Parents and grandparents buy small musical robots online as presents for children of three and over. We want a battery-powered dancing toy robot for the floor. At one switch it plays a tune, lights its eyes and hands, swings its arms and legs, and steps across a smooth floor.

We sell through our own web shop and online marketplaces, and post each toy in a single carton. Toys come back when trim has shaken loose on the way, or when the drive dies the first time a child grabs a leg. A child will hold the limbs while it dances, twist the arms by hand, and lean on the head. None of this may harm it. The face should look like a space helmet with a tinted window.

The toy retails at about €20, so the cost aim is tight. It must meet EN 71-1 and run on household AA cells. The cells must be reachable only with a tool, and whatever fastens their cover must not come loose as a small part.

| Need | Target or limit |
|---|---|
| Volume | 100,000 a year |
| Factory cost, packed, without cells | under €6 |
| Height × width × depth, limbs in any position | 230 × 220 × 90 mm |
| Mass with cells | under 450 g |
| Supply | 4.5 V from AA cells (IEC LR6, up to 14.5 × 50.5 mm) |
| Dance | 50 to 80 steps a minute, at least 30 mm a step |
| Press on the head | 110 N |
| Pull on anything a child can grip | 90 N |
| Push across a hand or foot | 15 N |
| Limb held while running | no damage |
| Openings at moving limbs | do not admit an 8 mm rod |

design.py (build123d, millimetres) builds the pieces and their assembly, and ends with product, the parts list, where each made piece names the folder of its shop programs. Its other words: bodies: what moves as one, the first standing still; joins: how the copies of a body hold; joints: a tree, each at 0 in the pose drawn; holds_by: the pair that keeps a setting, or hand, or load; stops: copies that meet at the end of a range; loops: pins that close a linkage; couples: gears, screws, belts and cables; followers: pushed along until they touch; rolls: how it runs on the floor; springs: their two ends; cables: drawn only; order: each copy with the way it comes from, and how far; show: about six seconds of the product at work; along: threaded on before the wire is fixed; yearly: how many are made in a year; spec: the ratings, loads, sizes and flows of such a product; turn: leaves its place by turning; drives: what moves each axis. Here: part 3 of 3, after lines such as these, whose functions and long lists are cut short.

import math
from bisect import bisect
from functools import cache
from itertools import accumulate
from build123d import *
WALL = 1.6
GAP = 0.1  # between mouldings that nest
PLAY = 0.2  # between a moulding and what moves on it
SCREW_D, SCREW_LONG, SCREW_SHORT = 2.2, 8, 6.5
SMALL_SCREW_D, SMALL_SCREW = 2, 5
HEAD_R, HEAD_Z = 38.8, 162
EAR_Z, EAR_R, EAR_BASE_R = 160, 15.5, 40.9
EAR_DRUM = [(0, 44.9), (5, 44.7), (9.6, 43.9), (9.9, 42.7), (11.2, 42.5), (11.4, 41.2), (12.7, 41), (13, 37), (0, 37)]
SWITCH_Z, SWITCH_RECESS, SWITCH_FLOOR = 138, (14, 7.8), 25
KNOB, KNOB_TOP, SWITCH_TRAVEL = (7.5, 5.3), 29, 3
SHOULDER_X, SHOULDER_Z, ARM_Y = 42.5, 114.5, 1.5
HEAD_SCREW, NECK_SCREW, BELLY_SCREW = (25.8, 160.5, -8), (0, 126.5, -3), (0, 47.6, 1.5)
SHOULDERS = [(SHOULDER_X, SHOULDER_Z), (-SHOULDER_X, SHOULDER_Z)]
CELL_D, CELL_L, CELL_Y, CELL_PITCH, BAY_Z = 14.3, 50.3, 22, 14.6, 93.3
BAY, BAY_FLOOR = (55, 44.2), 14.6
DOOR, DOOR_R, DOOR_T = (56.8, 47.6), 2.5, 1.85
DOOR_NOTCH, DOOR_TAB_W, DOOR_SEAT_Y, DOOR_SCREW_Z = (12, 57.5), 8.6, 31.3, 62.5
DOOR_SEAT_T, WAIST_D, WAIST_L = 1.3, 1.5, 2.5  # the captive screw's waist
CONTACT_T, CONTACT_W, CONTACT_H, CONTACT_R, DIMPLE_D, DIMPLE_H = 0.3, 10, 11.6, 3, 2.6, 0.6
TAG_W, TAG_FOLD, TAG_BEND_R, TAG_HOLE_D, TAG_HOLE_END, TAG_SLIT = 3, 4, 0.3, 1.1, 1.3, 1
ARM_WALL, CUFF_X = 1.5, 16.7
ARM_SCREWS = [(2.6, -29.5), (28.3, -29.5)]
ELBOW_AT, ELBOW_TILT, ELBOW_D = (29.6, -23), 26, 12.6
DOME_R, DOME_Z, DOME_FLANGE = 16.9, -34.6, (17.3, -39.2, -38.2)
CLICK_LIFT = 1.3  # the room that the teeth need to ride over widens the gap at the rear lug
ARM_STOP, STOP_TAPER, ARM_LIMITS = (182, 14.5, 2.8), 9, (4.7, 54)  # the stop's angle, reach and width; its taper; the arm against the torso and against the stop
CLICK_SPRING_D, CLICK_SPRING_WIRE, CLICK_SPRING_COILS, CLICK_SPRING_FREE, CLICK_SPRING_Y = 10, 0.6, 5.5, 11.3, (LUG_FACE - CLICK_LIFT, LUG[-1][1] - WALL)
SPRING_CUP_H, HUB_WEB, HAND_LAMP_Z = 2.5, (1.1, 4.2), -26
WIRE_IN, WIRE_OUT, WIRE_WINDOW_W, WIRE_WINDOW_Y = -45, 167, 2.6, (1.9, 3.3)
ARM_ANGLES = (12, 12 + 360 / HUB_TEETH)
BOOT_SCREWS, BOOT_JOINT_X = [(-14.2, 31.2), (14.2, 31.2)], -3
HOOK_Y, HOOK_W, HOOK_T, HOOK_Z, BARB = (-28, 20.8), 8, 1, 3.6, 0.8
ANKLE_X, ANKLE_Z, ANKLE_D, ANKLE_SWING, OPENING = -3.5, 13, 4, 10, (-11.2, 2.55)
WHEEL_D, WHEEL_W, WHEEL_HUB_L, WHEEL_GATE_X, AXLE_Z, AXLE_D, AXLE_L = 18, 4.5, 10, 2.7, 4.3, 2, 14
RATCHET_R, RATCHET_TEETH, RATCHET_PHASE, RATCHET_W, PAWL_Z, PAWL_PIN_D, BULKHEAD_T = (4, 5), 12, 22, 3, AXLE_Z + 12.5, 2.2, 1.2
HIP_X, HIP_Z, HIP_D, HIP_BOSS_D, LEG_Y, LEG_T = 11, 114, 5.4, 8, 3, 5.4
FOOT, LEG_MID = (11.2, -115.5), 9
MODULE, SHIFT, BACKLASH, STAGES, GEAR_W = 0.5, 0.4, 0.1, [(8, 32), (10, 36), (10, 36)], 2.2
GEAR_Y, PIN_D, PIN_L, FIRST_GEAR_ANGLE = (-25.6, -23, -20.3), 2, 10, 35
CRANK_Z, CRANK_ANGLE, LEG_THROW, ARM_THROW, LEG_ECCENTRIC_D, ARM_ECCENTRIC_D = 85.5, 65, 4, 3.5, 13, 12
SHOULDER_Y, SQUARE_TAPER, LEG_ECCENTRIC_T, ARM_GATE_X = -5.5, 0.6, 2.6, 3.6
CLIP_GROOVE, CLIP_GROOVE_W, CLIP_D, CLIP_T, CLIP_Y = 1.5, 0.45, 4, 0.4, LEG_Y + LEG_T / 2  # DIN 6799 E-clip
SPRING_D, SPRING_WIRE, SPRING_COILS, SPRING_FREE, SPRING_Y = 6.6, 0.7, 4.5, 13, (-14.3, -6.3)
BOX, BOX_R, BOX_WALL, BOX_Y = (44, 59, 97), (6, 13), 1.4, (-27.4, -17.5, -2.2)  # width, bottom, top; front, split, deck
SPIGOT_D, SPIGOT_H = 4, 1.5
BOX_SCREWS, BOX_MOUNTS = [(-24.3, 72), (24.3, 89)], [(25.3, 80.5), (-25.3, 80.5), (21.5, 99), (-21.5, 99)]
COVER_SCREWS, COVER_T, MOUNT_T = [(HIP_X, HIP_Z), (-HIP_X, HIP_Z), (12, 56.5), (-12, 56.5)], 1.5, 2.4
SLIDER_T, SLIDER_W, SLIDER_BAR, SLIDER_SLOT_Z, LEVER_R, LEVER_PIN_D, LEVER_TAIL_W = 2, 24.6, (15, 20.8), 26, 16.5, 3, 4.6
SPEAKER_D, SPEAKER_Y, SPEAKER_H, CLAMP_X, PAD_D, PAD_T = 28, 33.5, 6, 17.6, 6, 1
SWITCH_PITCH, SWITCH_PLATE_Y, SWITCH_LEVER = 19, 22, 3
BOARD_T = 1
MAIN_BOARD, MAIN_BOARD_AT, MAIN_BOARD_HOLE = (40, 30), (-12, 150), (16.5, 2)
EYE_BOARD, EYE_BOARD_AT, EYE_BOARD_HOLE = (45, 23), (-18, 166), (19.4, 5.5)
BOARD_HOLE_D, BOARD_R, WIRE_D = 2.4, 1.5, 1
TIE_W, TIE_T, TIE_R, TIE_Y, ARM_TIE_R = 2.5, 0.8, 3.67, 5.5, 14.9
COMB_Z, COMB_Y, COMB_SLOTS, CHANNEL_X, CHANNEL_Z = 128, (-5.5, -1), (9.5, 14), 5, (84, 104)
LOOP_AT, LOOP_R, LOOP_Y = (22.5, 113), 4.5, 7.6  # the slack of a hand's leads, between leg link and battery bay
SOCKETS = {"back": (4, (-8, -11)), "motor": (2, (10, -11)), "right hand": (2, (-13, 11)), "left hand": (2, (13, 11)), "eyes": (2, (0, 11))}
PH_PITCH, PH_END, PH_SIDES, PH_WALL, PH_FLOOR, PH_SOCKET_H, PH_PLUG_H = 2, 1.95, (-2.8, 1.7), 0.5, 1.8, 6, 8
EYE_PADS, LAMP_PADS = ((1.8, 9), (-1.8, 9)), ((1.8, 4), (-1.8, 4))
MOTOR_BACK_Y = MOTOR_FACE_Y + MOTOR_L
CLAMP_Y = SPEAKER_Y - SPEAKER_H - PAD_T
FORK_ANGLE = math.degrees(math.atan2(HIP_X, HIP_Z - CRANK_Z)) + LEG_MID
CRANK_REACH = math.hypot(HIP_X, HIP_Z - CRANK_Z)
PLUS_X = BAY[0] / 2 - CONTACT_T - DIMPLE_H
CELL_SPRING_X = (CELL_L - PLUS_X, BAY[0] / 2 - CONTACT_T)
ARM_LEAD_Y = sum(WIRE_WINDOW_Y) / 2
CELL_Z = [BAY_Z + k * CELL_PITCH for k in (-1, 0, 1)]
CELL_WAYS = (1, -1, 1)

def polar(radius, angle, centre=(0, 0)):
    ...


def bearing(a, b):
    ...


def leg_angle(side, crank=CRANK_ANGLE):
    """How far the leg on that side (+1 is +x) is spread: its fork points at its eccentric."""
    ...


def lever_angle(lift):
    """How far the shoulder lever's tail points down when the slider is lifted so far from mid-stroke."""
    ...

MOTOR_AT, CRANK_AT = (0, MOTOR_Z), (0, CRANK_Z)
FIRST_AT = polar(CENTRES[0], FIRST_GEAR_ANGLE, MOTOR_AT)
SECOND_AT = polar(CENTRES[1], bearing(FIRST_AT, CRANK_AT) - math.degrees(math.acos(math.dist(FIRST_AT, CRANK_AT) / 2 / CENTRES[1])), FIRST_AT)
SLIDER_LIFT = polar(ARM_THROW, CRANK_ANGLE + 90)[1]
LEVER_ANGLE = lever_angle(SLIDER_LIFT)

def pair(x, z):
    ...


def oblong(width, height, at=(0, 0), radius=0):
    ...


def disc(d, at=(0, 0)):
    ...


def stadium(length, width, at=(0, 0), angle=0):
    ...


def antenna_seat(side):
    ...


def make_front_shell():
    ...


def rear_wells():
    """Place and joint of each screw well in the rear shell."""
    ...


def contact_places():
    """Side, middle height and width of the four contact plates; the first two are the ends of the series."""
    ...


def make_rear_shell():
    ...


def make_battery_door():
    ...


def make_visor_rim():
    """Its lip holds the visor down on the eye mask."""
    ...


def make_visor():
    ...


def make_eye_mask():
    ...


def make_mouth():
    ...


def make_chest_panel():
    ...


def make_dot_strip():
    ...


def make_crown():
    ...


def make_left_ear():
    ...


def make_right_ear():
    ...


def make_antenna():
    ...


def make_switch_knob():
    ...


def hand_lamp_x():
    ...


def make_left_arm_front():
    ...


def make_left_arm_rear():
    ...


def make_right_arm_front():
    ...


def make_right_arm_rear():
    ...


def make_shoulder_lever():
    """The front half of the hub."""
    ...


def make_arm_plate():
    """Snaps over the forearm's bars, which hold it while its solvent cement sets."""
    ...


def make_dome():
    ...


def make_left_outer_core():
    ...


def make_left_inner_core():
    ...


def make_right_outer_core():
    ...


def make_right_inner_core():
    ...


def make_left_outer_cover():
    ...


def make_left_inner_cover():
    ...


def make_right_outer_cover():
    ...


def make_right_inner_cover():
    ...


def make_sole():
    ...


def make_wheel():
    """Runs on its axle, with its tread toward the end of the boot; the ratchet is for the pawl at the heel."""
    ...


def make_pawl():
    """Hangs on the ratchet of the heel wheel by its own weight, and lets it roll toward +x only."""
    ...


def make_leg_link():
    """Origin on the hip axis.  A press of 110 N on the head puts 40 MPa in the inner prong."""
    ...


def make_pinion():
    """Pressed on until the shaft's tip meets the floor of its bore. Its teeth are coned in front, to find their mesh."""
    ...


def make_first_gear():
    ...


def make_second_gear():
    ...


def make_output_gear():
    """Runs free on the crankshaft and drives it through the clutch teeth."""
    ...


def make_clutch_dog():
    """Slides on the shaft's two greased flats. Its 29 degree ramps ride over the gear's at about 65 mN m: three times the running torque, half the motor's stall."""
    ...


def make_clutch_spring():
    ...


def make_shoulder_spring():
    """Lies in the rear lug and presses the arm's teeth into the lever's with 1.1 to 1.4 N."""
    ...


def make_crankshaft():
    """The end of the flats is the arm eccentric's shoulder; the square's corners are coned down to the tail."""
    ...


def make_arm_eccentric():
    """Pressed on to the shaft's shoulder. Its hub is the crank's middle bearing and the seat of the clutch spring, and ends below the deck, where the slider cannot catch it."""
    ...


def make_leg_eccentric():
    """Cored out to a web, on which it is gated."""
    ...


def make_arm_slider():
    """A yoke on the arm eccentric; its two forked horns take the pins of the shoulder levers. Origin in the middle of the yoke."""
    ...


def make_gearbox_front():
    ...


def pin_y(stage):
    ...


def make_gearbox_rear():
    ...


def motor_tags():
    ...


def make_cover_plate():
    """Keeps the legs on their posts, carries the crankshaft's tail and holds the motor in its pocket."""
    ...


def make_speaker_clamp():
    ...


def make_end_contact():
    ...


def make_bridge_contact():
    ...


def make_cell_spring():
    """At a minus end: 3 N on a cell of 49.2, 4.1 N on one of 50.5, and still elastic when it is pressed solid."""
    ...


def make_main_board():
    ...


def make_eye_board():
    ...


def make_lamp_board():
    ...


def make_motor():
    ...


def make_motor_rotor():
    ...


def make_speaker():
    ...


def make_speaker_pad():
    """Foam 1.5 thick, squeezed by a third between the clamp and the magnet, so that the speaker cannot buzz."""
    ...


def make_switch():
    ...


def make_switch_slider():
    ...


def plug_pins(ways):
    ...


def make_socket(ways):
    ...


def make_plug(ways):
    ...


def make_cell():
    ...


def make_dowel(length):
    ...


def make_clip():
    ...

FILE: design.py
def tie(bundle):
    """A cable tie drawn tight round an outline and cut off at its head."""
    with BuildPart() as strap:
        with BuildSketch():
            add(bundle)
            offset(amount=TIE_T)
            add(oblong(3, 3.4, (bundle.bounding_box().max.X + 1.6, 0), 0.4))
            add(bundle, mode=Mode.SUBTRACT)
        extrude(amount=TIE_W / 2, both=True)
    return strap.part


def make_arm_tie():
    return tie(stadium(2 * WIRE_D + GAP, WIRE_D))


def make_head_tie():
    """Straps the four leads of the back to the well of a head screw, so that their slack stays in the head."""
    return tie((disc(2 * TIE_R) + oblong(6, 2 * WIRE_D + 0.4, (0.6 - TIE_R, 0), 0.6)).face())


def make_screw(d, length):
    """Pan-head tapping screw with a cross recess; the origin is under the head."""
    head, high = 0.95 * d, 0.83 * d
    with BuildPart() as screw:
        with BuildSketch(Plane.XZ):
            Polygon((0, -length), (0.1 * d, -length), (d / 2, 0.8 * d - length), (d / 2, 0), (head, 0), (head, 0.58 * high), (0.67 * head, high), (0, high), align=None)
        revolve(axis=Axis.Z)
        with BuildSketch(Plane.XY.offset(high)):
            Rectangle(d, 0.22 * d)
            Rectangle(0.22 * d, d)
        extrude(amount=-0.55 * high, mode=Mode.SUBTRACT)
    return screw.part


def make_door_screw():
    """A captive screw: its waist turns freely in the door, which it lifts as it comes out."""
    with BuildPart() as screw:
        add(make_screw(SCREW_D, SCREW_LONG))
        with BuildSketch():
            Circle(SCREW_D)
            Circle(WAIST_D / 2, mode=Mode.SUBTRACT)
        extrude(amount=-WAIST_L, mode=Mode.SUBTRACT)
    return screw.part


# ---------------------------------------------------------------- the pose

def spin(angle, at=(0, 0), y=0):
    """A place on an axis along y, turned counterclockwise as seen from the front."""
    return Pos(at[0], y, at[1]) * Rot(0, -angle, 0)


def leg_in_body(side):
    return spin(side * leg_angle(side), (side * HIP_X, HIP_Z), LEG_Y)


def boot_in_body(side):
    return leg_in_body(side) * Pos(side * FOOT[0], 0, FOOT[1])


def meshed(angle, at, teeth, other_at, other_teeth):
    """The angle at which the other gear's teeth lie in the gaps of this one's."""
    line = bearing(at, other_at)
    return line + 180 - 180 / other_teeth + (line - angle) * teeth / other_teeth


# The body rocks until the wheels of both boots stand on the floor
AXLES = [(boot_in_body(side) * Pos(0, 0, AXLE_Z)).position for side in (-1, 1)]
BODY = Pos(0, 0, WHEEL_D / 2) * spin(-bearing(*((p.X, p.Z) for p in AXLES))) * Pos(-(AXLES[0].X + AXLES[1].X) / 2, 0, -(AXLES[0].Z + AXLES[1].Z) / 2)
LEG = {side: BODY * leg_in_body(side) for side in (1, -1)}
BOOT = {side: BODY * boot_in_body(side) for side in (1, -1)}
ARM = {side: BODY * spin(side * angle, (side * SHOULDER_X, SHOULDER_Z), ARM_Y) for side, angle in zip((1, -1), ARM_ANGLES)}
LEVER = {side: BODY * spin(90 - side * (90 - LEVER_ANGLE), (side * SHOULDER_X, SHOULDER_Z), ARM_Y) for side in (1, -1)}
CRANK = BODY * spin(CRANK_ANGLE, CRANK_AT)
SECOND_ANGLE = meshed(CRANK_ANGLE, CRANK_AT, STAGES[2][1], SECOND_AT, STAGES[2][0])
FIRST_ANGLE = meshed(SECOND_ANGLE, SECOND_AT, STAGES[1][1], FIRST_AT, STAGES[1][0])
ROTOR = BODY * spin(meshed(FIRST_ANGLE, FIRST_AT, STAGES[0][1], MOTOR_AT, STAGES[0][0]), MOTOR_AT)
TO_REAR, TO_FRONT, HALF_TURN = Rot(-90, 0, 0), Rot(90, 0, 0), Rot(0, 0, 180)
MAIN = BODY * Pos(0, *MAIN_BOARD_AT) * TO_REAR
SOCKET = {name: MAIN * Pos(*at, BOARD_T) for name, (_, at) in SOCKETS.items()}
EYES = BODY * Pos(0, *EYE_BOARD_AT) * TO_FRONT
HAND_LAMP = {side: ARM[side] * Pos(side * hand_lamp_x(), 0, HAND_LAMP_Z) * Rot(0, 0, -side * 90) * Rot(180, 0, 0) for side in (1, -1)}
SWITCH = BODY * Pos(0, SWITCH_PLATE_Y, SWITCH_Z)
CELL_SPRING = [BODY * Pos(-plus * CELL_SPRING_X[1], CELL_Y, z) * Rot(0, plus * 90, 0) for z, plus in zip(CELL_Z, CELL_WAYS)]
HEAD_TIE_AT = (-HEAD_SCREW[0], HEAD_SCREW[1])


def from_rear(at, y, place=BODY):
    return place * Pos(at[0], y, at[1]) * TO_REAR


def from_front(at, y):
    return BODY * Pos(at[0], y, at[1]) * TO_FRONT


def contact_place(side, z):
    return BODY * Location(Plane((side * BAY[0] / 2, BAY_FLOOR, z), x_dir=(0, 0, side), z_dir=(-side, 0, 0)))


if __name__ == "__main__":
    long_screw, short_screw, small_screw = make_screw(SCREW_D, SCREW_LONG), make_screw(SCREW_D, SCREW_SHORT), make_screw(SMALL_SCREW_D, SMALL_SCREW)
    antenna, lever, plate, dome, link, sole, wheel, pawl = make_antenna(), make_shoulder_lever(), make_arm_plate(), make_dome(), make_leg_link(), make_sole(), make_wheel(), make_pawl()
    eccentric, lamp, cell, end_contact, bridge_contact = make_leg_eccentric(), make_lamp_board(), make_cell(), make_end_contact(), make_bridge_contact()
    shoulder_spring, cell_spring, arm_tie, socket, plug = make_shoulder_spring(), make_cell_spring(), make_arm_tie(), make_socket(2), make_plug(2)
    axle, pin, flip = make_dowel(AXLE_L), make_dowel(PIN_L), {1: Location(), -1: HALF_TURN}
    assembly = Compound(children=[
        BODY * make_front_shell(),  # Front shell-1
        BODY * make_rear_shell(),  # Rear shell-1
        BODY * make_battery_door(),  # Battery door-1
        BODY * make_visor_rim(),  # Visor rim-1
        BODY * make_visor(),  # Visor-1
        BODY * make_eye_mask(),  # Eye mask-1
        BODY * make_mouth(),  # Mouth-1
        BODY * make_chest_panel(),  # Chest panel-1
        BODY * make_dot_strip(),  # Dot strip-1
        BODY * make_crown(),  # Crown-1
        BODY * make_left_ear(),  # Left ear-1
        BODY * make_right_ear(),  # Right ear-1
        *[BODY * antenna_seat(side) * antenna for side in (1, -1)],  # Antenna
        ARM[1] * make_left_arm_front(),  # Left arm front-1
        ARM[1] * make_left_arm_rear(),  # Left arm rear-1
        ARM[-1] * make_right_arm_front(),  # Right arm front-1
        ARM[-1] * make_right_arm_rear(),  # Right arm rear-1
        *[LEVER[side] * lever for side in (1, -1)],  # Shoulder lever
        *[from_rear(at, ARM_Y + CLICK_SPRING_Y[0]) * shoulder_spring for at in SHOULDERS],  # Shoulder spring
        *[ARM[side] * spin(90 - side * (90 - WIRE_IN), y=ARM_LEAD_Y) * Pos(ARM_TIE_R, 0, 0) * Rot(0, side * 90, 0) * arm_tie for side in (1, -1)],  # Arm tie
        BODY * spin(180, HEAD_TIE_AT, TIE_Y) * TO_REAR * make_head_tie(),  # Head tie-1
        *[ARM[side] * flip[side] * plate for side in (1, -1)],  # Arm plate
        *[ARM[side] * Pos(side * CUFF_X, 0, DOME_Z) * dome for side in (1, -1)],  # Dome
        *[from_rear((side * x, z), WALL, ARM[side]) * long_screw for side in (1, -1) for x, z in ARM_SCREWS],  # Arm screw
        *[LEG[side] * flip[side] * link for side in (1, -1)],  # Leg link
        BOOT[1] * make_left_outer_core(),  # Left outer core-1
        BOOT[1] * make_left_inner_core(),  # Left inner core-1
        BOOT[-1] * make_right_outer_core(),  # Right outer core-1
        BOOT[-1] * make_right_inner_core(),  # Right inner core-1
        BOOT[1] * make_left_outer_cover(),  # Left outer cover-1
        BOOT[1] * make_left_inner_cover(),  # Left inner cover-1
        BOOT[-1] * make_right_outer_cover(),  # Right outer cover-1
        BOOT[-1] * make_right_inner_cover(),  # Right inner cover-1
        *[BOOT[side] * sole for side in (1, -1)],  # Sole
        *[BOOT[side] * Pos(side * (BOOT_JOINT_X - WALL), *at) * Rot(0, -side * 90, 0) * long_screw for side in (1, -1) for at in BOOT_SCREWS],  # Boot screw
        *[BOOT[side] * Pos(0, y, AXLE_Z) * flip[end] * wheel for side in (1, -1) for y, end in zip(HOOK_Y, (-1, 1))],  # Wheel
        *[from_rear((0, AXLE_Z), y - AXLE_L / 2, BOOT[side]) * axle for side in (1, -1) for y in HOOK_Y],  # Axle
        *[BOOT[side] * Pos(0, HOOK_Y[1], PAWL_Z) * pawl for side in (1, -1)],  # Pawl
        BODY * make_gearbox_front(),  # Gearbox front-1
        BODY * make_gearbox_rear(),  # Gearbox rear-1
        BODY * make_cover_plate(),  # Cover plate-1
        BODY * make_motor(),  # Motor-1
        ROTOR * make_motor_rotor(),  # Motor rotor-1
        ROTOR * make_pinion(),  # Pinion-1
        BODY * spin(FIRST_ANGLE, FIRST_AT) * make_first_gear(),  # First gear-1
        BODY * spin(SECOND_ANGLE, SECOND_AT) * make_second_gear(),  # Second gear-1
        *[from_rear(at, pin_y(stage)) * pin for stage, at in enumerate((FIRST_AT, SECOND_AT))],  # Gear pin
        CRANK * make_crankshaft(),  # Crankshaft-1
        CRANK * make_output_gear(),  # Output gear-1
        CRANK * make_clutch_dog(),  # Clutch dog-1
        from_rear((0, 0), SPRING_Y[0], CRANK) * make_clutch_spring(),  # Clutch spring-1
        CRANK * spin(90) * make_arm_eccentric(),  # Arm eccentric-1
        *[CRANK * spin(angle, y=y) * eccentric for angle, y in ((0, LEG_Y - LEG_ECCENTRIC_T - 0.02), (180, LEG_Y + 0.02))],  # Leg eccentric
        from_rear((0, 0), CLIP_Y, CRANK) * make_clip(),  # Crank clip-1
        BODY * Pos(0, BOX_Y[2] + PLAY, CRANK_Z + SLIDER_LIFT) * make_arm_slider(),  # Arm slider-1
        *[from_front(at, BOX_Y[1] - SPIGOT_H - WALL) * short_screw for at in BOX_SCREWS],  # Gearbox screw
        *[from_rear(at, BOX_Y[1] + MOUNT_T) * long_screw for at in BOX_MOUNTS],  # Mounting screw
        *[from_rear(at, MOTOR_BACK_Y + COVER_T) * long_screw for at in COVER_SCREWS],  # Cover screw
        *[from_rear(at, y + WALL) * long_screw for at, y in rear_wells()],  # Shell screw
        from_rear((0, DOOR_SCREW_Z), DOOR_SEAT_Y + DOOR_SEAT_T) * make_door_screw(),  # Door screw-1
        *[BODY * Pos(plus * (PLUS_X - CELL_L), CELL_Y, z) * Rot(0, plus * 90, 0) * cell for z, plus in zip(CELL_Z, CELL_WAYS)],  # Cell
        *[place * cell_spring for place in CELL_SPRING],  # Cell spring
        *[contact_place(side, z) * end_contact for side, z, _ in contact_places()[:2]],  # End contact
        *[contact_place(side, z) * bridge_contact for side, z, _ in contact_places()[2:]],  # Bridge contact
        SWITCH * make_switch(),  # Switch-1
        SWITCH * Pos(-SWITCH_TRAVEL / 2, 0, 0) * make_switch_slider(),  # Switch slider-1
        BODY * Pos(-SWITCH_TRAVEL / 2, 0, SWITCH_Z) * make_switch_knob(),  # Switch knob-1
        *[from_front(at, SWITCH_PLATE_Y - 0.5) * small_screw for at in pair(SWITCH_PITCH / 2, SWITCH_Z)],  # Switch screw
        BODY * Pos(0, SPEAKER_Y, HEAD_Z) * make_speaker(),  # Speaker-1
        from_rear((0, HEAD_Z), CLAMP_Y) * make_speaker_pad(),  # Speaker pad-1
        BODY * Pos(0, 0, HEAD_Z) * make_speaker_clamp(),  # Speaker clamp-1
        *[from_front(at, CLAMP_Y - WALL) * short_screw for at in pair(CLAMP_X, HEAD_Z)],  # Speaker screw
        MAIN * make_main_board(),  # Main board-1
        SOCKET["back"] * make_socket(4),  # Back socket-1
        SOCKET["back"] * make_plug(4),  # Back plug-1
        *[place * socket for place in list(SOCKET.values())[1:]],  # Socket
        *[place * plug for place in list(SOCKET.values())[1:]],  # Plug
        EYES * make_eye_board(),  # Eye board-1
        *[place * lamp for place in HAND_LAMP.values()],  # Lamp board
        *[MAIN * Pos(*at, BOARD_T) * short_screw for at in pair(*MAIN_BOARD_HOLE)],  # Board screw
        *[EYES * Pos(*at, 0) * Rot(180, 0, 0) * short_screw for at in pair(*EYE_BOARD_HOLE)],  # Board screw
    ])


# ---------------------------------------------------------------- product

WHITE, NAVY, GREEN = "#f4f2f1 plastic", "#20365c plastic", "#0c3219 plastic"
NATURAL, BLACK = "#efece2 plastic", "#121412 plastic"
MOTOR = "130 brushed DC motor with a 9 mm knurled shaft, 4.5 V 0.12 A, 3400 rpm at 0.7 mN m, stall 4 mN m"


def made(material, finish, *names, **more):
    return {name: {"folder": name.lower().replace(" ", "_"), "material": material, "finish": finish, **more} for name in names}


def screws(d, length, *names):
    return {name: {"bought": f"TAPPING {d}x{length}"} for name in names}


def copies(name, *numbers):
    return [f"{name}-{k}" for k in numbers]


def point(place, x=0, y=0, z=0):
    return [round(v, 3) for v in (place * Pos(x, y, z)).position]


def toward(place, x, y, z):
    return [round(v, 5) for v in ((place * Pos(x, y, z)).position - place.position).normalized()]


def hinge(name, on, place, sense=1, **more):
    """Positive is counterclockwise as seen from the front, times sense."""
    return {"name": name, "type": "hinge", "on": on, "moves": name, "at": point(place), "axis": [0, -sense, 0], **more}


def wire(colour, *stations):
    """A lead through (body, place, x, y, z) stations; it passes each in the mean direction of the runs before and after."""
    spots = [Vector(point(place, *p)) for _, place, *p in stations]
    runs = [(b - a).normalized() for a, b in zip(spots, spots[1:])]
    ways = [(a + b).normalized() for a, b in zip(runs[:1] + runs, runs + runs[-1:])]
    return {"d": WIRE_D, "finish": f"{colour} plastic", "through": [[s[0], list(p), [round(v, 3) for v in w]] for s, p, w in zip(stations, spots, ways)]}


def on_body(*points):
    return [("body", BODY, *p) for p in points]


def off_pad(place, pad, body="body", back=False):
    """A lead's end in a board's pad, and a station straight above it."""
    return [(body, place, *pad, z) for z in ((0, -3) if back else (BOARD_T, BOARD_T + 4))]


def into_plug(name, way):
    """A station straight above a plug, and the lead's end in that way of it."""
    return [("body", SOCKET[name], plug_pins(SOCKETS[name][0])[way], 0, PH_PLUG_H + z) for z in (3, 0)]


def in_comb(x, k):
    return [(x, COMB_Y[0] + WIRE_D * (1.1 * k + 0.8), COMB_Z + z) for z in (-2.5, -0.8, 0.8, 2.5)]


def hand_lead(side, name, k):
    """Through the tie, over the bridges of the hub and round its boss; a loop behind the leg link takes up the arm's swing."""
    arm, beside = f"{name} arm", 1.1 * (k - 0.5)

    def on_spoke(r, angle, sense):
        return polar(sense * beside, angle + 90, polar(r, angle))

    route = [*(on_spoke(r, WIRE_IN, -1) for r in (20, ARM_TIE_R, 12, 9.5)), *(polar(7.3 + beside, angle) for angle in (-10, 35, 80, 130)), *(on_spoke(r, WIRE_OUT, 1) for r in (9, 10.2, 11.7, 13.2))]
    loop = [polar(LOOP_R + beside, angle, LOOP_AT) for angle in (270, 225, 180)]
    slack = [*((x, LOOP_Y, z) for x, z in loop), (loop[-1][0], LOOP_Y - 1, 119), (16 - beside, 1 + beside, 122.5), *in_comb(COMB_SLOTS[1], k), (15.5 + 1.5 * beside, 0, 133), (14 + 1.5 * beside, 2.5, 136.5)]
    return wire(("red", "black")[k], *off_pad(HAND_LAMP[side], LAMP_PADS[k], arm, True), *((arm, ARM[side], side * x, ARM_LEAD_Y, z) for x, z in route),
                *on_body(*((side * x, y, z) for x, y, z in slack)), *into_plug(f"{name} hand", k))


def motor_lead(k):
    (x, z), lane, gap = motor_tags()[1 - k], CHANNEL_X + WIRE_D * (k - 0.5), MOTOR_BACK_Y + COVER_T + 0.9
    return wire(("red", "black")[k], *on_body((x, gap, z), (x * 0.6 + 2, gap, z + 10 - 4 * k), *((lane, gap, z) for z in (CHANNEL_Z[0] - 4, *CHANNEL_Z, 117)), (lane + 1.5, 9, 122), (lane + 3.5, 2, 123),
                                              *in_comb(COMB_SLOTS[0], k), (lane + 2.5, 0, 134), (lane + 3, 3, 146), (lane + 4.5, 3, 157)), *into_plug("motor", k))


def eye_lead(k):
    x = 2 * k - 1
    return wire(("yellow", "black")[k], *off_pad(EYES, EYE_PADS[k], back=True), *on_body((1.5 - x, -9, 173 - 1.5 * k), (2 + x * 0.6, -1, 163), (2 + x * 0.6, 3, 143)), *into_plug("eyes", k))


def back_lead(colour, way, *start):
    """From the back through its tie to the four-way plug, with 70 of slack: enough to plug it in while the back stands open on its edge."""
    dx, dz = 1.1 * (way % 2), 1.1 * (way // 2 - 0.5)
    x, z = HEAD_TIE_AT[0] + TIE_R + 0.7 + dx, HEAD_TIE_AT[1] + dz
    loop = [(-18, -3, 163), (-17, -7, 171), (-14, -7, 180), (-6, -4, 180.5), (-4, 3, 178), (-7, 5, 168)]
    return wire(colour, *on_body(*start, *((x, TIE_Y + run, z) for run in (4, 0, -3.5)), *((a + 1.1 * (way - 1.5), b + dx, c) for a, b, c in loop)), *into_plug("back", way))


SIDES = ((1, "left", 1), (-1, "right", 2))
SWING = math.degrees(math.asin(LEG_THROW / CRANK_REACH))
TAG_X, TAG_Y = BAY[0] / 2 - TAG_FOLD + TAG_HOLE_END, BAY_FLOOR - WALL - CONTACT_T
SPRING_SEATS = ["End contact-2", "Bridge contact-1", "Bridge contact-2"]
REAR_WAY, FRONT_WAY = [0, 1, 0], [0, -1, 0]


def put(names, way_in, travel=30, **more):
    return {"put": [names] if isinstance(names, str) else names, "from": way_in, "travel": travel, **more}


def boot_steps(side, name, k):
    out, inward, name = toward(BOOT[side], side, 0, 0), toward(BOOT[side], -side, 0, 0), name.title()
    wheels = [2 * k - 1, 2 * k]
    return [*({"group": f"wheel {n}", "steps": [{"put": [f"Wheel-{n}"]}, put(f"Axle-{n}", way_in, 16)]} for n, way_in in zip(wheels, (REAR_WAY, FRONT_WAY))),
            {"group": f"{name} leg", "steps": [
                {"put": [f"{name} {'outer' if side > 0 else 'inner'} core-1"]},
                put(f"Pawl-{k}", toward(BOOT[side], -1, 0, 0)), *(put(f"@wheel {n}", toward(BOOT[side], -1, 0, 0)) for n in wheels), put(f"Leg link-{k}", toward(BOOT[side], -1, 0, 0), 45),
                put(f"{name} {'inner' if side > 0 else 'outer'} core-1", toward(BOOT[side], -1, 0, 0)),
                put(f"{name} outer cover-1", out), put(f"{name} inner cover-1", inward), put(copies("Boot screw", *wheels), inward),
                put(f"Sole-{k}", toward(BOOT[side], 0, 0, -1), 20)]}]


def arm_steps(side, name, k):
    name, (x, z) = name.title(), polar(1, ELBOW_TILT)
    return {"group": f"{name} arm", "steps": [
        {"put": [f"{name} arm front-1"]}, put(f"Lamp board-{k}", REAR_WAY), put(f"Arm tie-{k}", REAR_WAY), put(f"Dome-{k}", REAR_WAY, 40), put(f"{name} arm rear-1", REAR_WAY),
        put(copies("Arm screw", 2 * k - 1, 2 * k), REAR_WAY), put(f"Arm plate-{k}", toward(ARM[side], side * x, 0, z))]}


product = {
    "name": "Dancing toy robot",
    "yearly": 100000,
    "pieces": {
        **made("ABS", WHITE, "Front shell", "Rear shell", "Battery door", "Switch knob", "Sole", "Speaker clamp", "Gearbox front", "Gearbox rear", "Cover plate",
               "Left outer cover", "Left inner cover", "Right outer cover", "Right inner cover"),
        **made("ABS", WHITE, "Arm plate", flexible=True),
        **made("ABS", NAVY, "Left arm front", "Left arm rear", "Right arm front", "Right arm rear", "Left outer core", "Left inner core", "Right outer core", "Right inner core"),
        **made("ABS", "#e8262f plastic", "Visor rim"),
        **made("ABS", BLACK, "Mouth", "Dot strip"),
        **made("ABS", "#0f4a24 plastic", "Eye mask"),
        **made("SAN", "clear #0e5a2c plastic", "Visor"),
        **made("ABS", GREEN, "Crown"),
        **made("ABS", "#0a2212 plastic", "Left ear", "Right ear", "Antenna"),
        **made("SAN", "#0a120c plastic", "Chest panel"),
        **made("SAN", "clear", "Dome"),
        **made("acetal (POM)", WHITE, "Leg link"),
        **made("acetal (POM)", NAVY, "Shoulder lever"),
        **made("acetal (POM)", NATURAL, "Pinion", "Second gear", "Clutch dog", "Arm eccentric", "Wheel"),
        **made("PA6", NATURAL, "First gear", "Output gear", "Leg eccentric", "Arm slider", "Pawl"),
        **made("cold-heading steel C10C", "zinc steel", "Crankshaft"),
        **made("spring steel", "steel", "Clutch spring", "Shoulder spring"),
        **made("spring steel", "nickel", "Cell spring"),
        **made("steel DC01", "nickel", "End contact", "Bridge contact", set=True),
        **made("FR4", "green", "Main board", "Lamp board"),
        **made("FR4", "black", "Eye board"),
        "Motor": {"bought": MOTOR, "finish": "zinc steel", "material": "steel", "grams": 18},
        "Motor rotor": {"bought": MOTOR, "finish": "steel", "material": "steel", "grams": 6},
        "Speaker": {"bought": "speaker 28 mm 32 ohm 0.5 W", "finish": "zinc steel", "material": "steel", "grams": 4},
        "Speaker pad": {"bought": f"self-adhesive foam pad {PAD_D} x 1.5", "finish": "black rubber", "material": "foam", "grams": 0.01},
        "Switch": {"bought": "slide switch SS-12F23 50 V 0.5 A", "finish": "zinc steel", "material": "steel", "grams": 1},
        "Switch slider": {"bought": "slide switch SS-12F23 50 V 0.5 A", "finish": "black plastic", "material": "PA6", "grams": 0.2},
        "Cell": {"bought": "CELL AA"},
        **{name: {"bought": f"JST PH {part}, 2 A", "finish": NATURAL, "material": "PA6", "grams": grams} for name, part, grams in (
            ("Socket", "socket B2B-PH-K", 0.1), ("Plug", "plug PHR-2 with crimped contacts", 0.1), ("Back socket", "socket B4B-PH-K", 0.2), ("Back plug", "plug PHR-4 with crimped contacts", 0.2))},
        "Door screw": {"bought": f"captive pan-head tapping screw {SCREW_D}x{SCREW_LONG} with a waist of {WAIST_D}", "finish": "zinc steel", "material": "steel", "grams": 0.3,
                       "threads": [{"male": True, "d": SCREW_D, "pitch": -0.8, "from": [0, 0, -WAIST_L], "to": [0, 0, -SCREW_LONG]}]},

        "Crank clip": {"bought": f"DIN6799 {CLIP_GROOVE}"},
        **{name: {"bought": "cable tie 2.5 x 100, cut off", "finish": NATURAL, "material": "PA6", "grams": 0.1} for name in ("Arm tie", "Head tie")},
        "Axle": {"bought": f"ISO2338 {AXLE_D}x{AXLE_L}"},
        "Gear pin": {"bought": f"ISO2338 {PIN_D}x{PIN_L}"},
        **screws(SCREW_D, SCREW_LONG, "Shell screw", "Arm screw", "Boot screw", "Mounting screw", "Cover screw"),
        **screws(SCREW_D, SCREW_SHORT, "Gearbox screw", "Speaker screw", "Board screw"),
        **screws(SMALL_SCREW_D, SMALL_SCREW, "Switch screw"),
    },
    "bodies": {
        "body": ["Front shell-1", "Rear shell-1"],
        "motor": ["Motor rotor-1", "Pinion-1"],
        "first gear": ["First gear-1"],
        "second gear": ["Second gear-1"],
        "crank": ["Crankshaft-1", "Crank clip-1", "Output gear-1", "Clutch dog-1", "Clutch spring-1", "Arm eccentric-1", "Leg eccentric-1", "Leg eccentric-2"],
        "slider": ["Arm slider-1"],
        "switch": ["Switch slider-1", "Switch knob-1"],
        **{f"{name} arm": [f"{name.title()} arm front-1", f"{name.title()} arm rear-1", f"Arm tie-{k}", f"Arm plate-{k}", f"Dome-{k}", f"Lamp board-{k}", *copies("Arm screw", 2 * k - 1, 2 * k)]
           for _, name, k in SIDES},
        **{f"{name} lever": [f"Shoulder lever-{k}"] for _, name, k in SIDES},
        **{f"{name} leg": [f"Leg link-{k}"] for _, name, k in SIDES},
        **{f"{name} boot": [*(f"{name.title()} {half} {part}-1" for half in ("outer", "inner") for part in ("core", "cover")), f"Sole-{k}",
                            *copies("Boot screw", 2 * k - 1, 2 * k), *copies("Axle", 2 * k - 1, 2 * k)] for _, name, k in SIDES},
        **{f"{name} {end} wheel": [f"Wheel-{n}"] for _, name, k in SIDES for end, n in (("toe", 2 * k - 1), ("heel", 2 * k))},
        **{f"{name} pawl": [f"Pawl-{k}"] for _, name, k in SIDES},
    },
    "joins": [
        *([name, "Front shell-1", "glue"] for name in ("Eye mask-1", "Visor rim-1", "Mouth-1", "Chest panel-1", "Dot strip-1")),
        *([name, "Rear shell-1", "snap"] for name in ("Crown-1", "Left ear-1", "Right ear-1")),
        ["Head tie-1", "Rear shell-1", "tie"],
        *([f"Cell spring-{k}", seat, "solder"] for k, seat in enumerate(SPRING_SEATS, 1)),
        *([name, "Main board-1", "solder"] for name in ("Back socket-1", *copies("Socket", 1, 2, 3, 4))),
        ["Back plug-1", "Back socket-1", "press"], *([f"Plug-{k}", f"Socket-{k}", "press"] for k in (1, 2, 3, 4)),
        ["Speaker pad-1", "Speaker-1", "glue"], ["Pinion-1", "Motor rotor-1", "press"], ["Arm eccentric-1", "Crankshaft-1", "press"],
        *([f"Sole-{k}", f"{name.title()} {half} core-1", "snap"] for _, name, k in SIDES for half in ("outer", "inner")),
        *([f"Arm plate-{k}", f"{name.title()} arm {half}-1", "glue"] for _, name, k in SIDES for half in ("front", "rear")),
    ],
    "joints": [
        hinge("crank", "body", CRANK),
        hinge("second gear", "body", BODY * spin(0, SECOND_AT, GEAR_Y[1])),
        hinge("first gear", "body", BODY * spin(0, FIRST_AT, GEAR_Y[0])),
        hinge("motor", "body", ROTOR),
        {"name": "slider", "type": "slide", "on": "body", "moves": "slider", "at": point(BODY, 0, -1, CRANK_Z), "axis": toward(BODY, 0, 0, 1), "range": [-ARM_THROW - SLIDER_LIFT, ARM_THROW - SLIDER_LIFT]},
        *({**hinge(f"{name} shoulder", "body", ARM[side], side, range=[lever_angle(k * ARM_THROW) - LEVER_ANGLE for k in (1, -1)]), "moves": f"{name} lever"} for side, name, _ in SIDES),
        # A hand sets each arm on its lever in clicks of 15 degrees; an arm that is held or runs into a stop clicks back
        *({**hinge(f"{name} click", f"{name} lever", ARM[side], side), "type": "turn-slide", "moves": f"{name} arm", "holds_by": [f"Shoulder lever-{k}", f"{name.title()} arm rear-1"],
           "range": {"turn": [limit - ARM_ANGLES[k - 1] for limit in ARM_LIMITS], "slide": sorted([0, -side * CLICK_LIFT])}} for side, name, k in SIDES),
        *({**hinge(f"{name} hip", "body", LEG[side], side, range=[LEG_MID + k * SWING - leg_angle(side) for k in (-1, 1)]), "moves": f"{name} leg"} for side, name, _ in SIDES),
        # Each ankle lies low and inboard of its wheels, so the weight holds it on its stop against a side force of 0.21 of the load; a step asks 0.13
        # Past 13 degrees of spread the sole's inner edge touches the floor and the ankle gives
        *({**hinge(f"{name} ankle", f"{name} leg", BOOT[side] * Pos(side * ANKLE_X, 0, ANKLE_Z), side, range=[-ANKLE_SWING, 0], holds_by="load"), "moves": f"{name} boot"} for side, name, _ in SIDES),
        *(hinge(f"{name} {end} wheel", f"{name} boot", BOOT[side] * Pos(0, y, AXLE_Z), -1) for side, name, _ in SIDES for end, y in zip(("toe", "heel"), HOOK_Y)),
        *(hinge(f"{name} pawl", f"{name} boot", BOOT[side] * Pos(0, HOOK_Y[1], PAWL_Z), range=[-1, 8]) for side, name, _ in SIDES),
        {"name": "switch", "type": "slide", "on": "body", "moves": "switch", "at": point(SWITCH), "axis": toward(BODY, 1, 0, 0), "range": [0, SWITCH_TRAVEL], "holds_by": ["Switch-1", "Switch slider-1"]},
    ],
    "stops": [
        *({"joint": f"{name} ankle", "at": at, "between": [f"Leg link-{k}", f"{name.title()} {half} cover-1"]} for _, name, k in SIDES for at, half in ((0, "outer"), (-ANKLE_SWING, "inner"))),
        *({"joint": f"{name} click.turn", "at": limit - ARM_ANGLES[k - 1], "between": [f"{name.title()} arm rear-1", "Rear shell-1"]} for _, name, k in SIDES for limit in ARM_LIMITS),
        *({"joint": "switch", "at": at, "between": ["Switch slider-1", "Switch-1"]} for at in (0, SWITCH_TRAVEL)),
    ],
    "loops": [
        *({"between": [f"{name} leg", "crank"], "type": "slot", "at": point(CRANK, side * LEG_THROW, LEG_Y - side * LEG_T / 4), "axis": REAR_WAY,
           "along": toward(LEG[side], side * polar(1, 270 - FORK_ANGLE)[0], 0, polar(1, 270 - FORK_ANGLE)[1])} for side, name, _ in SIDES),
        {"between": ["slider", "crank"], "type": "slot", "at": point(CRANK, 0, -1, ARM_THROW), "axis": REAR_WAY, "along": toward(BODY, 1, 0, 0)},
        *({"between": ["slider", f"{name} lever"], "type": "slot", "at": point(LEVER[side], -LEVER_R, -ARM_Y - 1), "axis": REAR_WAY, "along": toward(BODY, 1, 0, 0)} for side, name, _ in SIDES),
    ],
    "couples": [
        {"follows": "second gear", "drive": "crank", "ratio": -STAGES[2][1] / STAGES[2][0], "between": ["Second gear-1", "Output gear-1"]},
        {"follows": "first gear", "drive": "second gear", "ratio": -STAGES[1][1] / STAGES[1][0], "between": ["First gear-1", "Second gear-1"]},
        {"follows": "motor", "drive": "first gear", "ratio": -STAGES[0][1] / STAGES[0][0], "between": ["Pinion-1", "First gear-1"]},
    ],
    "springs": [{"copy": "Clutch spring-1", "from": ["crank", point(CRANK, y=SPRING_Y[0])], "to": ["crank", point(CRANK, y=SPRING_Y[1])]},
                *({"copy": f"Shoulder spring-{k}", "from": [f"{name} arm", point(ARM[side], y=CLICK_SPRING_Y[0])], "to": ["body", point(ARM[side], y=CLICK_SPRING_Y[1])]} for side, name, k in SIDES),
                *({"copy": f"Cell spring-{k}", "from": ["body", point(place)], "to": ["body", point(place, z=CELL_SPRING_X[1] - CELL_SPRING_X[0])]} for k, place in enumerate(CELL_SPRING, 1))],
    "followers": [*({"joint": f"{name} pawl", "between": [f"Pawl-{k}", f"Wheel-{2 * k}"], "toward": -1} for _, name, k in SIDES),
                  *({"joint": f"{name} click.slide", "between": [f"{name.title()} arm rear-1", f"Shoulder lever-{k}"], "toward": side} for side, name, k in SIDES)],
    "rolls": {"along": [1, 0, 0], "wheels": [[f"{name} {end} wheel", f"Wheel-{n}"] for _, name, k in SIDES for end, n in (("toe", 2 * k - 1), ("heel", 2 * k))]},
    # 0.7 mN m at 3400 rpm through 51.84 : 1 at 65%; lifting the body by 7, the arms and friction ask 22 mN m at most; the peak is what the slip clutch passes
    "drives": [{"joint": "crank", "by": ["Motor-1", "Motor rotor-1"], "rated": 0.024, "peak": 0.065, "speed": 393}],
    # One rail: three AA cells, 4.5 V, 0.3 A running and 0.8 A as the motor starts, through the slide switch (the only stop), a 0.75 A resettable fuse and Q4, which blocks reversed cells.
    # Motor: transistor Q1 with its diode, red and black leads down the neck. Speaker: bridge amplifier U2, two white leads.
    # Lamps in the eyes and both hands: transistor Q3, each board on its own pair of leads, each lamp with its own resistor. There are no sensors, brakes or encoders.
    # The main board lies in the front shell, and every lead reaches it by a keyed plug; one four-way plug, for supply and speaker, is all that joins the back to the front
    "cables": [
        wire("red", *on_body((TAG_X, TAG_Y, CELL_Z[2]), (TAG_X - 2, 10.5, 112), (18, 10, 122), (10, 9.5, 129), (5, 8, 135), (4, 9, SWITCH_Z), (4, SWITCH_PLATE_Y - 9, SWITCH_Z))),
        back_lead("red", 0, (0, SWITCH_PLATE_Y - 9, SWITCH_Z), (-1, 9.5, SWITCH_Z + 2), (-9, 11, 149), (-19, 12, 157)),
        back_lead("black", 1, (-TAG_X, TAG_Y, CELL_Z[0]), (2 - TAG_X, 10.5, 84), (-21, 10.5, 110), (-17, 10.5, 121), (-13, 9, 130), (-16, 11, 145), (-18, 11, 155)),
        *(back_lead("white", way, (x, SPEAKER_Y - 2.9, HEAD_Z - 9), (x, 24, HEAD_Z - 9), (x - 6, 19, HEAD_Z - 5), (x - 14, 14, HEAD_Z - 1)) for way, x in ((2, -5.6), (3, -3))),
        *(motor_lead(k) for k in (0, 1)),
        *(eye_lead(k) for k in (0, 1)),
        *(hand_lead(side, name, k) for side, name, _ in SIDES for k in (0, 1)),
    ],
    "order": [
        {"group": "motor", "steps": [{"put": ["Motor-1", "Motor rotor-1"]}, put("Pinion-1", FRONT_WAY, 10)]},
        {"group": "crankshaft", "steps": [{"put": ["Crankshaft-1"]}, put("Output gear-1", REAR_WAY, 35), put("Clutch dog-1", REAR_WAY), put("Clutch spring-1", REAR_WAY)]},
        {"group": "gearbox", "steps": [
            {"put": ["Gearbox front-1"]}, put(copies("Gear pin", 1, 2), REAR_WAY, 15), put("First gear-1", REAR_WAY, 15), put("Second gear-1", REAR_WAY, 15), put("@crankshaft", REAR_WAY, 15),
            put("Gearbox rear-1", REAR_WAY, 35), put(copies("Gearbox screw", 1, 2), FRONT_WAY, 15), put("@motor", REAR_WAY, 40), put("Arm eccentric-1", REAR_WAY, 20)]},
        *(step for side in SIDES for step in boot_steps(*side)),
        *(arm_steps(*side) for side in SIDES),
        *({"group": f"contact {k}", "steps": [{"put": [seat]}, put(f"Cell spring-{k}", toward(place, 0, 0, 1), 10)]} for k, (seat, place) in enumerate(zip(SPRING_SEATS, CELL_SPRING), 1)),
        {"group": "main board", "steps": [{"put": ["Main board-1"]}, put(["Back socket-1", *copies("Socket", 1, 2, 3, 4)], REAR_WAY, 10)]},
        {"group": "back", "steps": [
            {"put": ["Rear shell-1"]}, put("End contact-1", REAR_WAY), *(put(f"@contact {k}", REAR_WAY) for k in (1, 2, 3)), put("Switch knob-1", FRONT_WAY, 40), put(["Switch-1", "Switch slider-1"], FRONT_WAY, 40),
            put(copies("Switch screw", 1, 2), FRONT_WAY), put("Speaker-1", FRONT_WAY, 45), put("Speaker pad-1", FRONT_WAY, 40), put("Speaker clamp-1", FRONT_WAY, 40), put(copies("Speaker screw", 1, 2), FRONT_WAY, 40),
            put("Head tie-1", FRONT_WAY, 20)]},
        {"put": ["Front shell-1"]},
        put("Eye mask-1", FRONT_WAY, 20), put("Visor-1", FRONT_WAY, 20), put("Visor rim-1", FRONT_WAY, 20), put("Chest panel-1", FRONT_WAY, 20), put("Mouth-1", REAR_WAY, 45), put("Dot strip-1", REAR_WAY, 50),
        put("Eye board-1", REAR_WAY), put(copies("Board screw", 3, 4), REAR_WAY, 35), put("@main board", REAR_WAY), put(copies("Board screw", 1, 2), REAR_WAY),
        put("@gearbox", REAR_WAY, 40), put(copies("Mounting screw", 1, 2, 3, 4), REAR_WAY, 35),
        put(copies("Shoulder lever", 1, 2), REAR_WAY, 20), put("Arm slider-1", REAR_WAY, 20),
        put("Leg eccentric-1", REAR_WAY, 15), put("@Left leg", REAR_WAY, 40), put("Leg eccentric-2", REAR_WAY, 15), put("@Right leg", REAR_WAY, 40),
        put("Crank clip-1", toward(CRANK, -1, 0, 0), 4), put("Cover plate-1", REAR_WAY, 15), put(copies("Cover screw", 1, 2, 3, 4), REAR_WAY, 15),
        put("@Left arm", REAR_WAY), put("@Right arm", REAR_WAY), put(copies("Shoulder spring", 1, 2), REAR_WAY, 10), put(copies("Antenna", 1, 2), REAR_WAY, 15),
        put(copies("Plug", 1, 2, 3, 4), REAR_WAY, 15), put("Back plug-1", REAR_WAY, 15), put("@back", REAR_WAY, 40), put(copies("Shell screw", 1, 2, 3, 4, 5, 6), REAR_WAY, 55),
        put("Crown-1", toward(BODY, 0, 0, 1)), put("Left ear-1", toward(BODY, 1, 0, 0), 20), put("Right ear-1", toward(BODY, -1, 0, 0), 20),
        put("Cell-1", REAR_WAY), put("Cell-2", REAR_WAY), put("Cell-3", REAR_WAY),
        put("Battery door-1", toward(BODY, 0, 1, -0.8), 25, turn={"at": point(BODY, 0, 28, BAY_Z + DOOR[1] / 2), "axis": toward(BODY, 1, 0, 0), "angle": 4}), put("Door screw-1", REAR_WAY, 15),
    ],
    "show": [{"move": {"switch": SWITCH_TRAVEL}, "seconds": 0.5}, {"light": True, "seconds": 0.5}, {"move": {"crank": 1800, "roll": 225}, "seconds": 4.6, "steady": True},
             {"move": {"switch": 0}, "seconds": 0.4}],
    "spec": {"grams": 310, "volts": 4.5, "size": [None, 80, 203],
             "work": [{"drive": "crank", "by": "motor", "out": "left hip", "travel": 15, "newtons": 65, "rated": 24}],
             "loads": [{"on": "Crown-1", "newtons": 110, "way": [0, 0, -1]},
                       {"on": "Left ear-1", "newtons": 90, "way": toward(BODY, 1, 0, 0), "at": point(BODY, EAR_DRUM[0][1], 0, EAR_Z)},
                       {"on": "Left arm rear-1", "newtons": 90, "way": toward(ARM[1], CUFF_X, 0, DOME_Z), "at": point(ARM[1], CUFF_X, 0, DOME_Z)},
                       {"on": "Left arm rear-1", "newtons": 15, "way": FRONT_WAY, "at": point(ARM[1], CUFF_X, 0, DOME_Z)},
                       {"on": "Leg link-1", "newtons": 15, "way": REAR_WAY, "at": point(BOOT[1], ANKLE_X, 0, ANKLE_Z)}]},
}
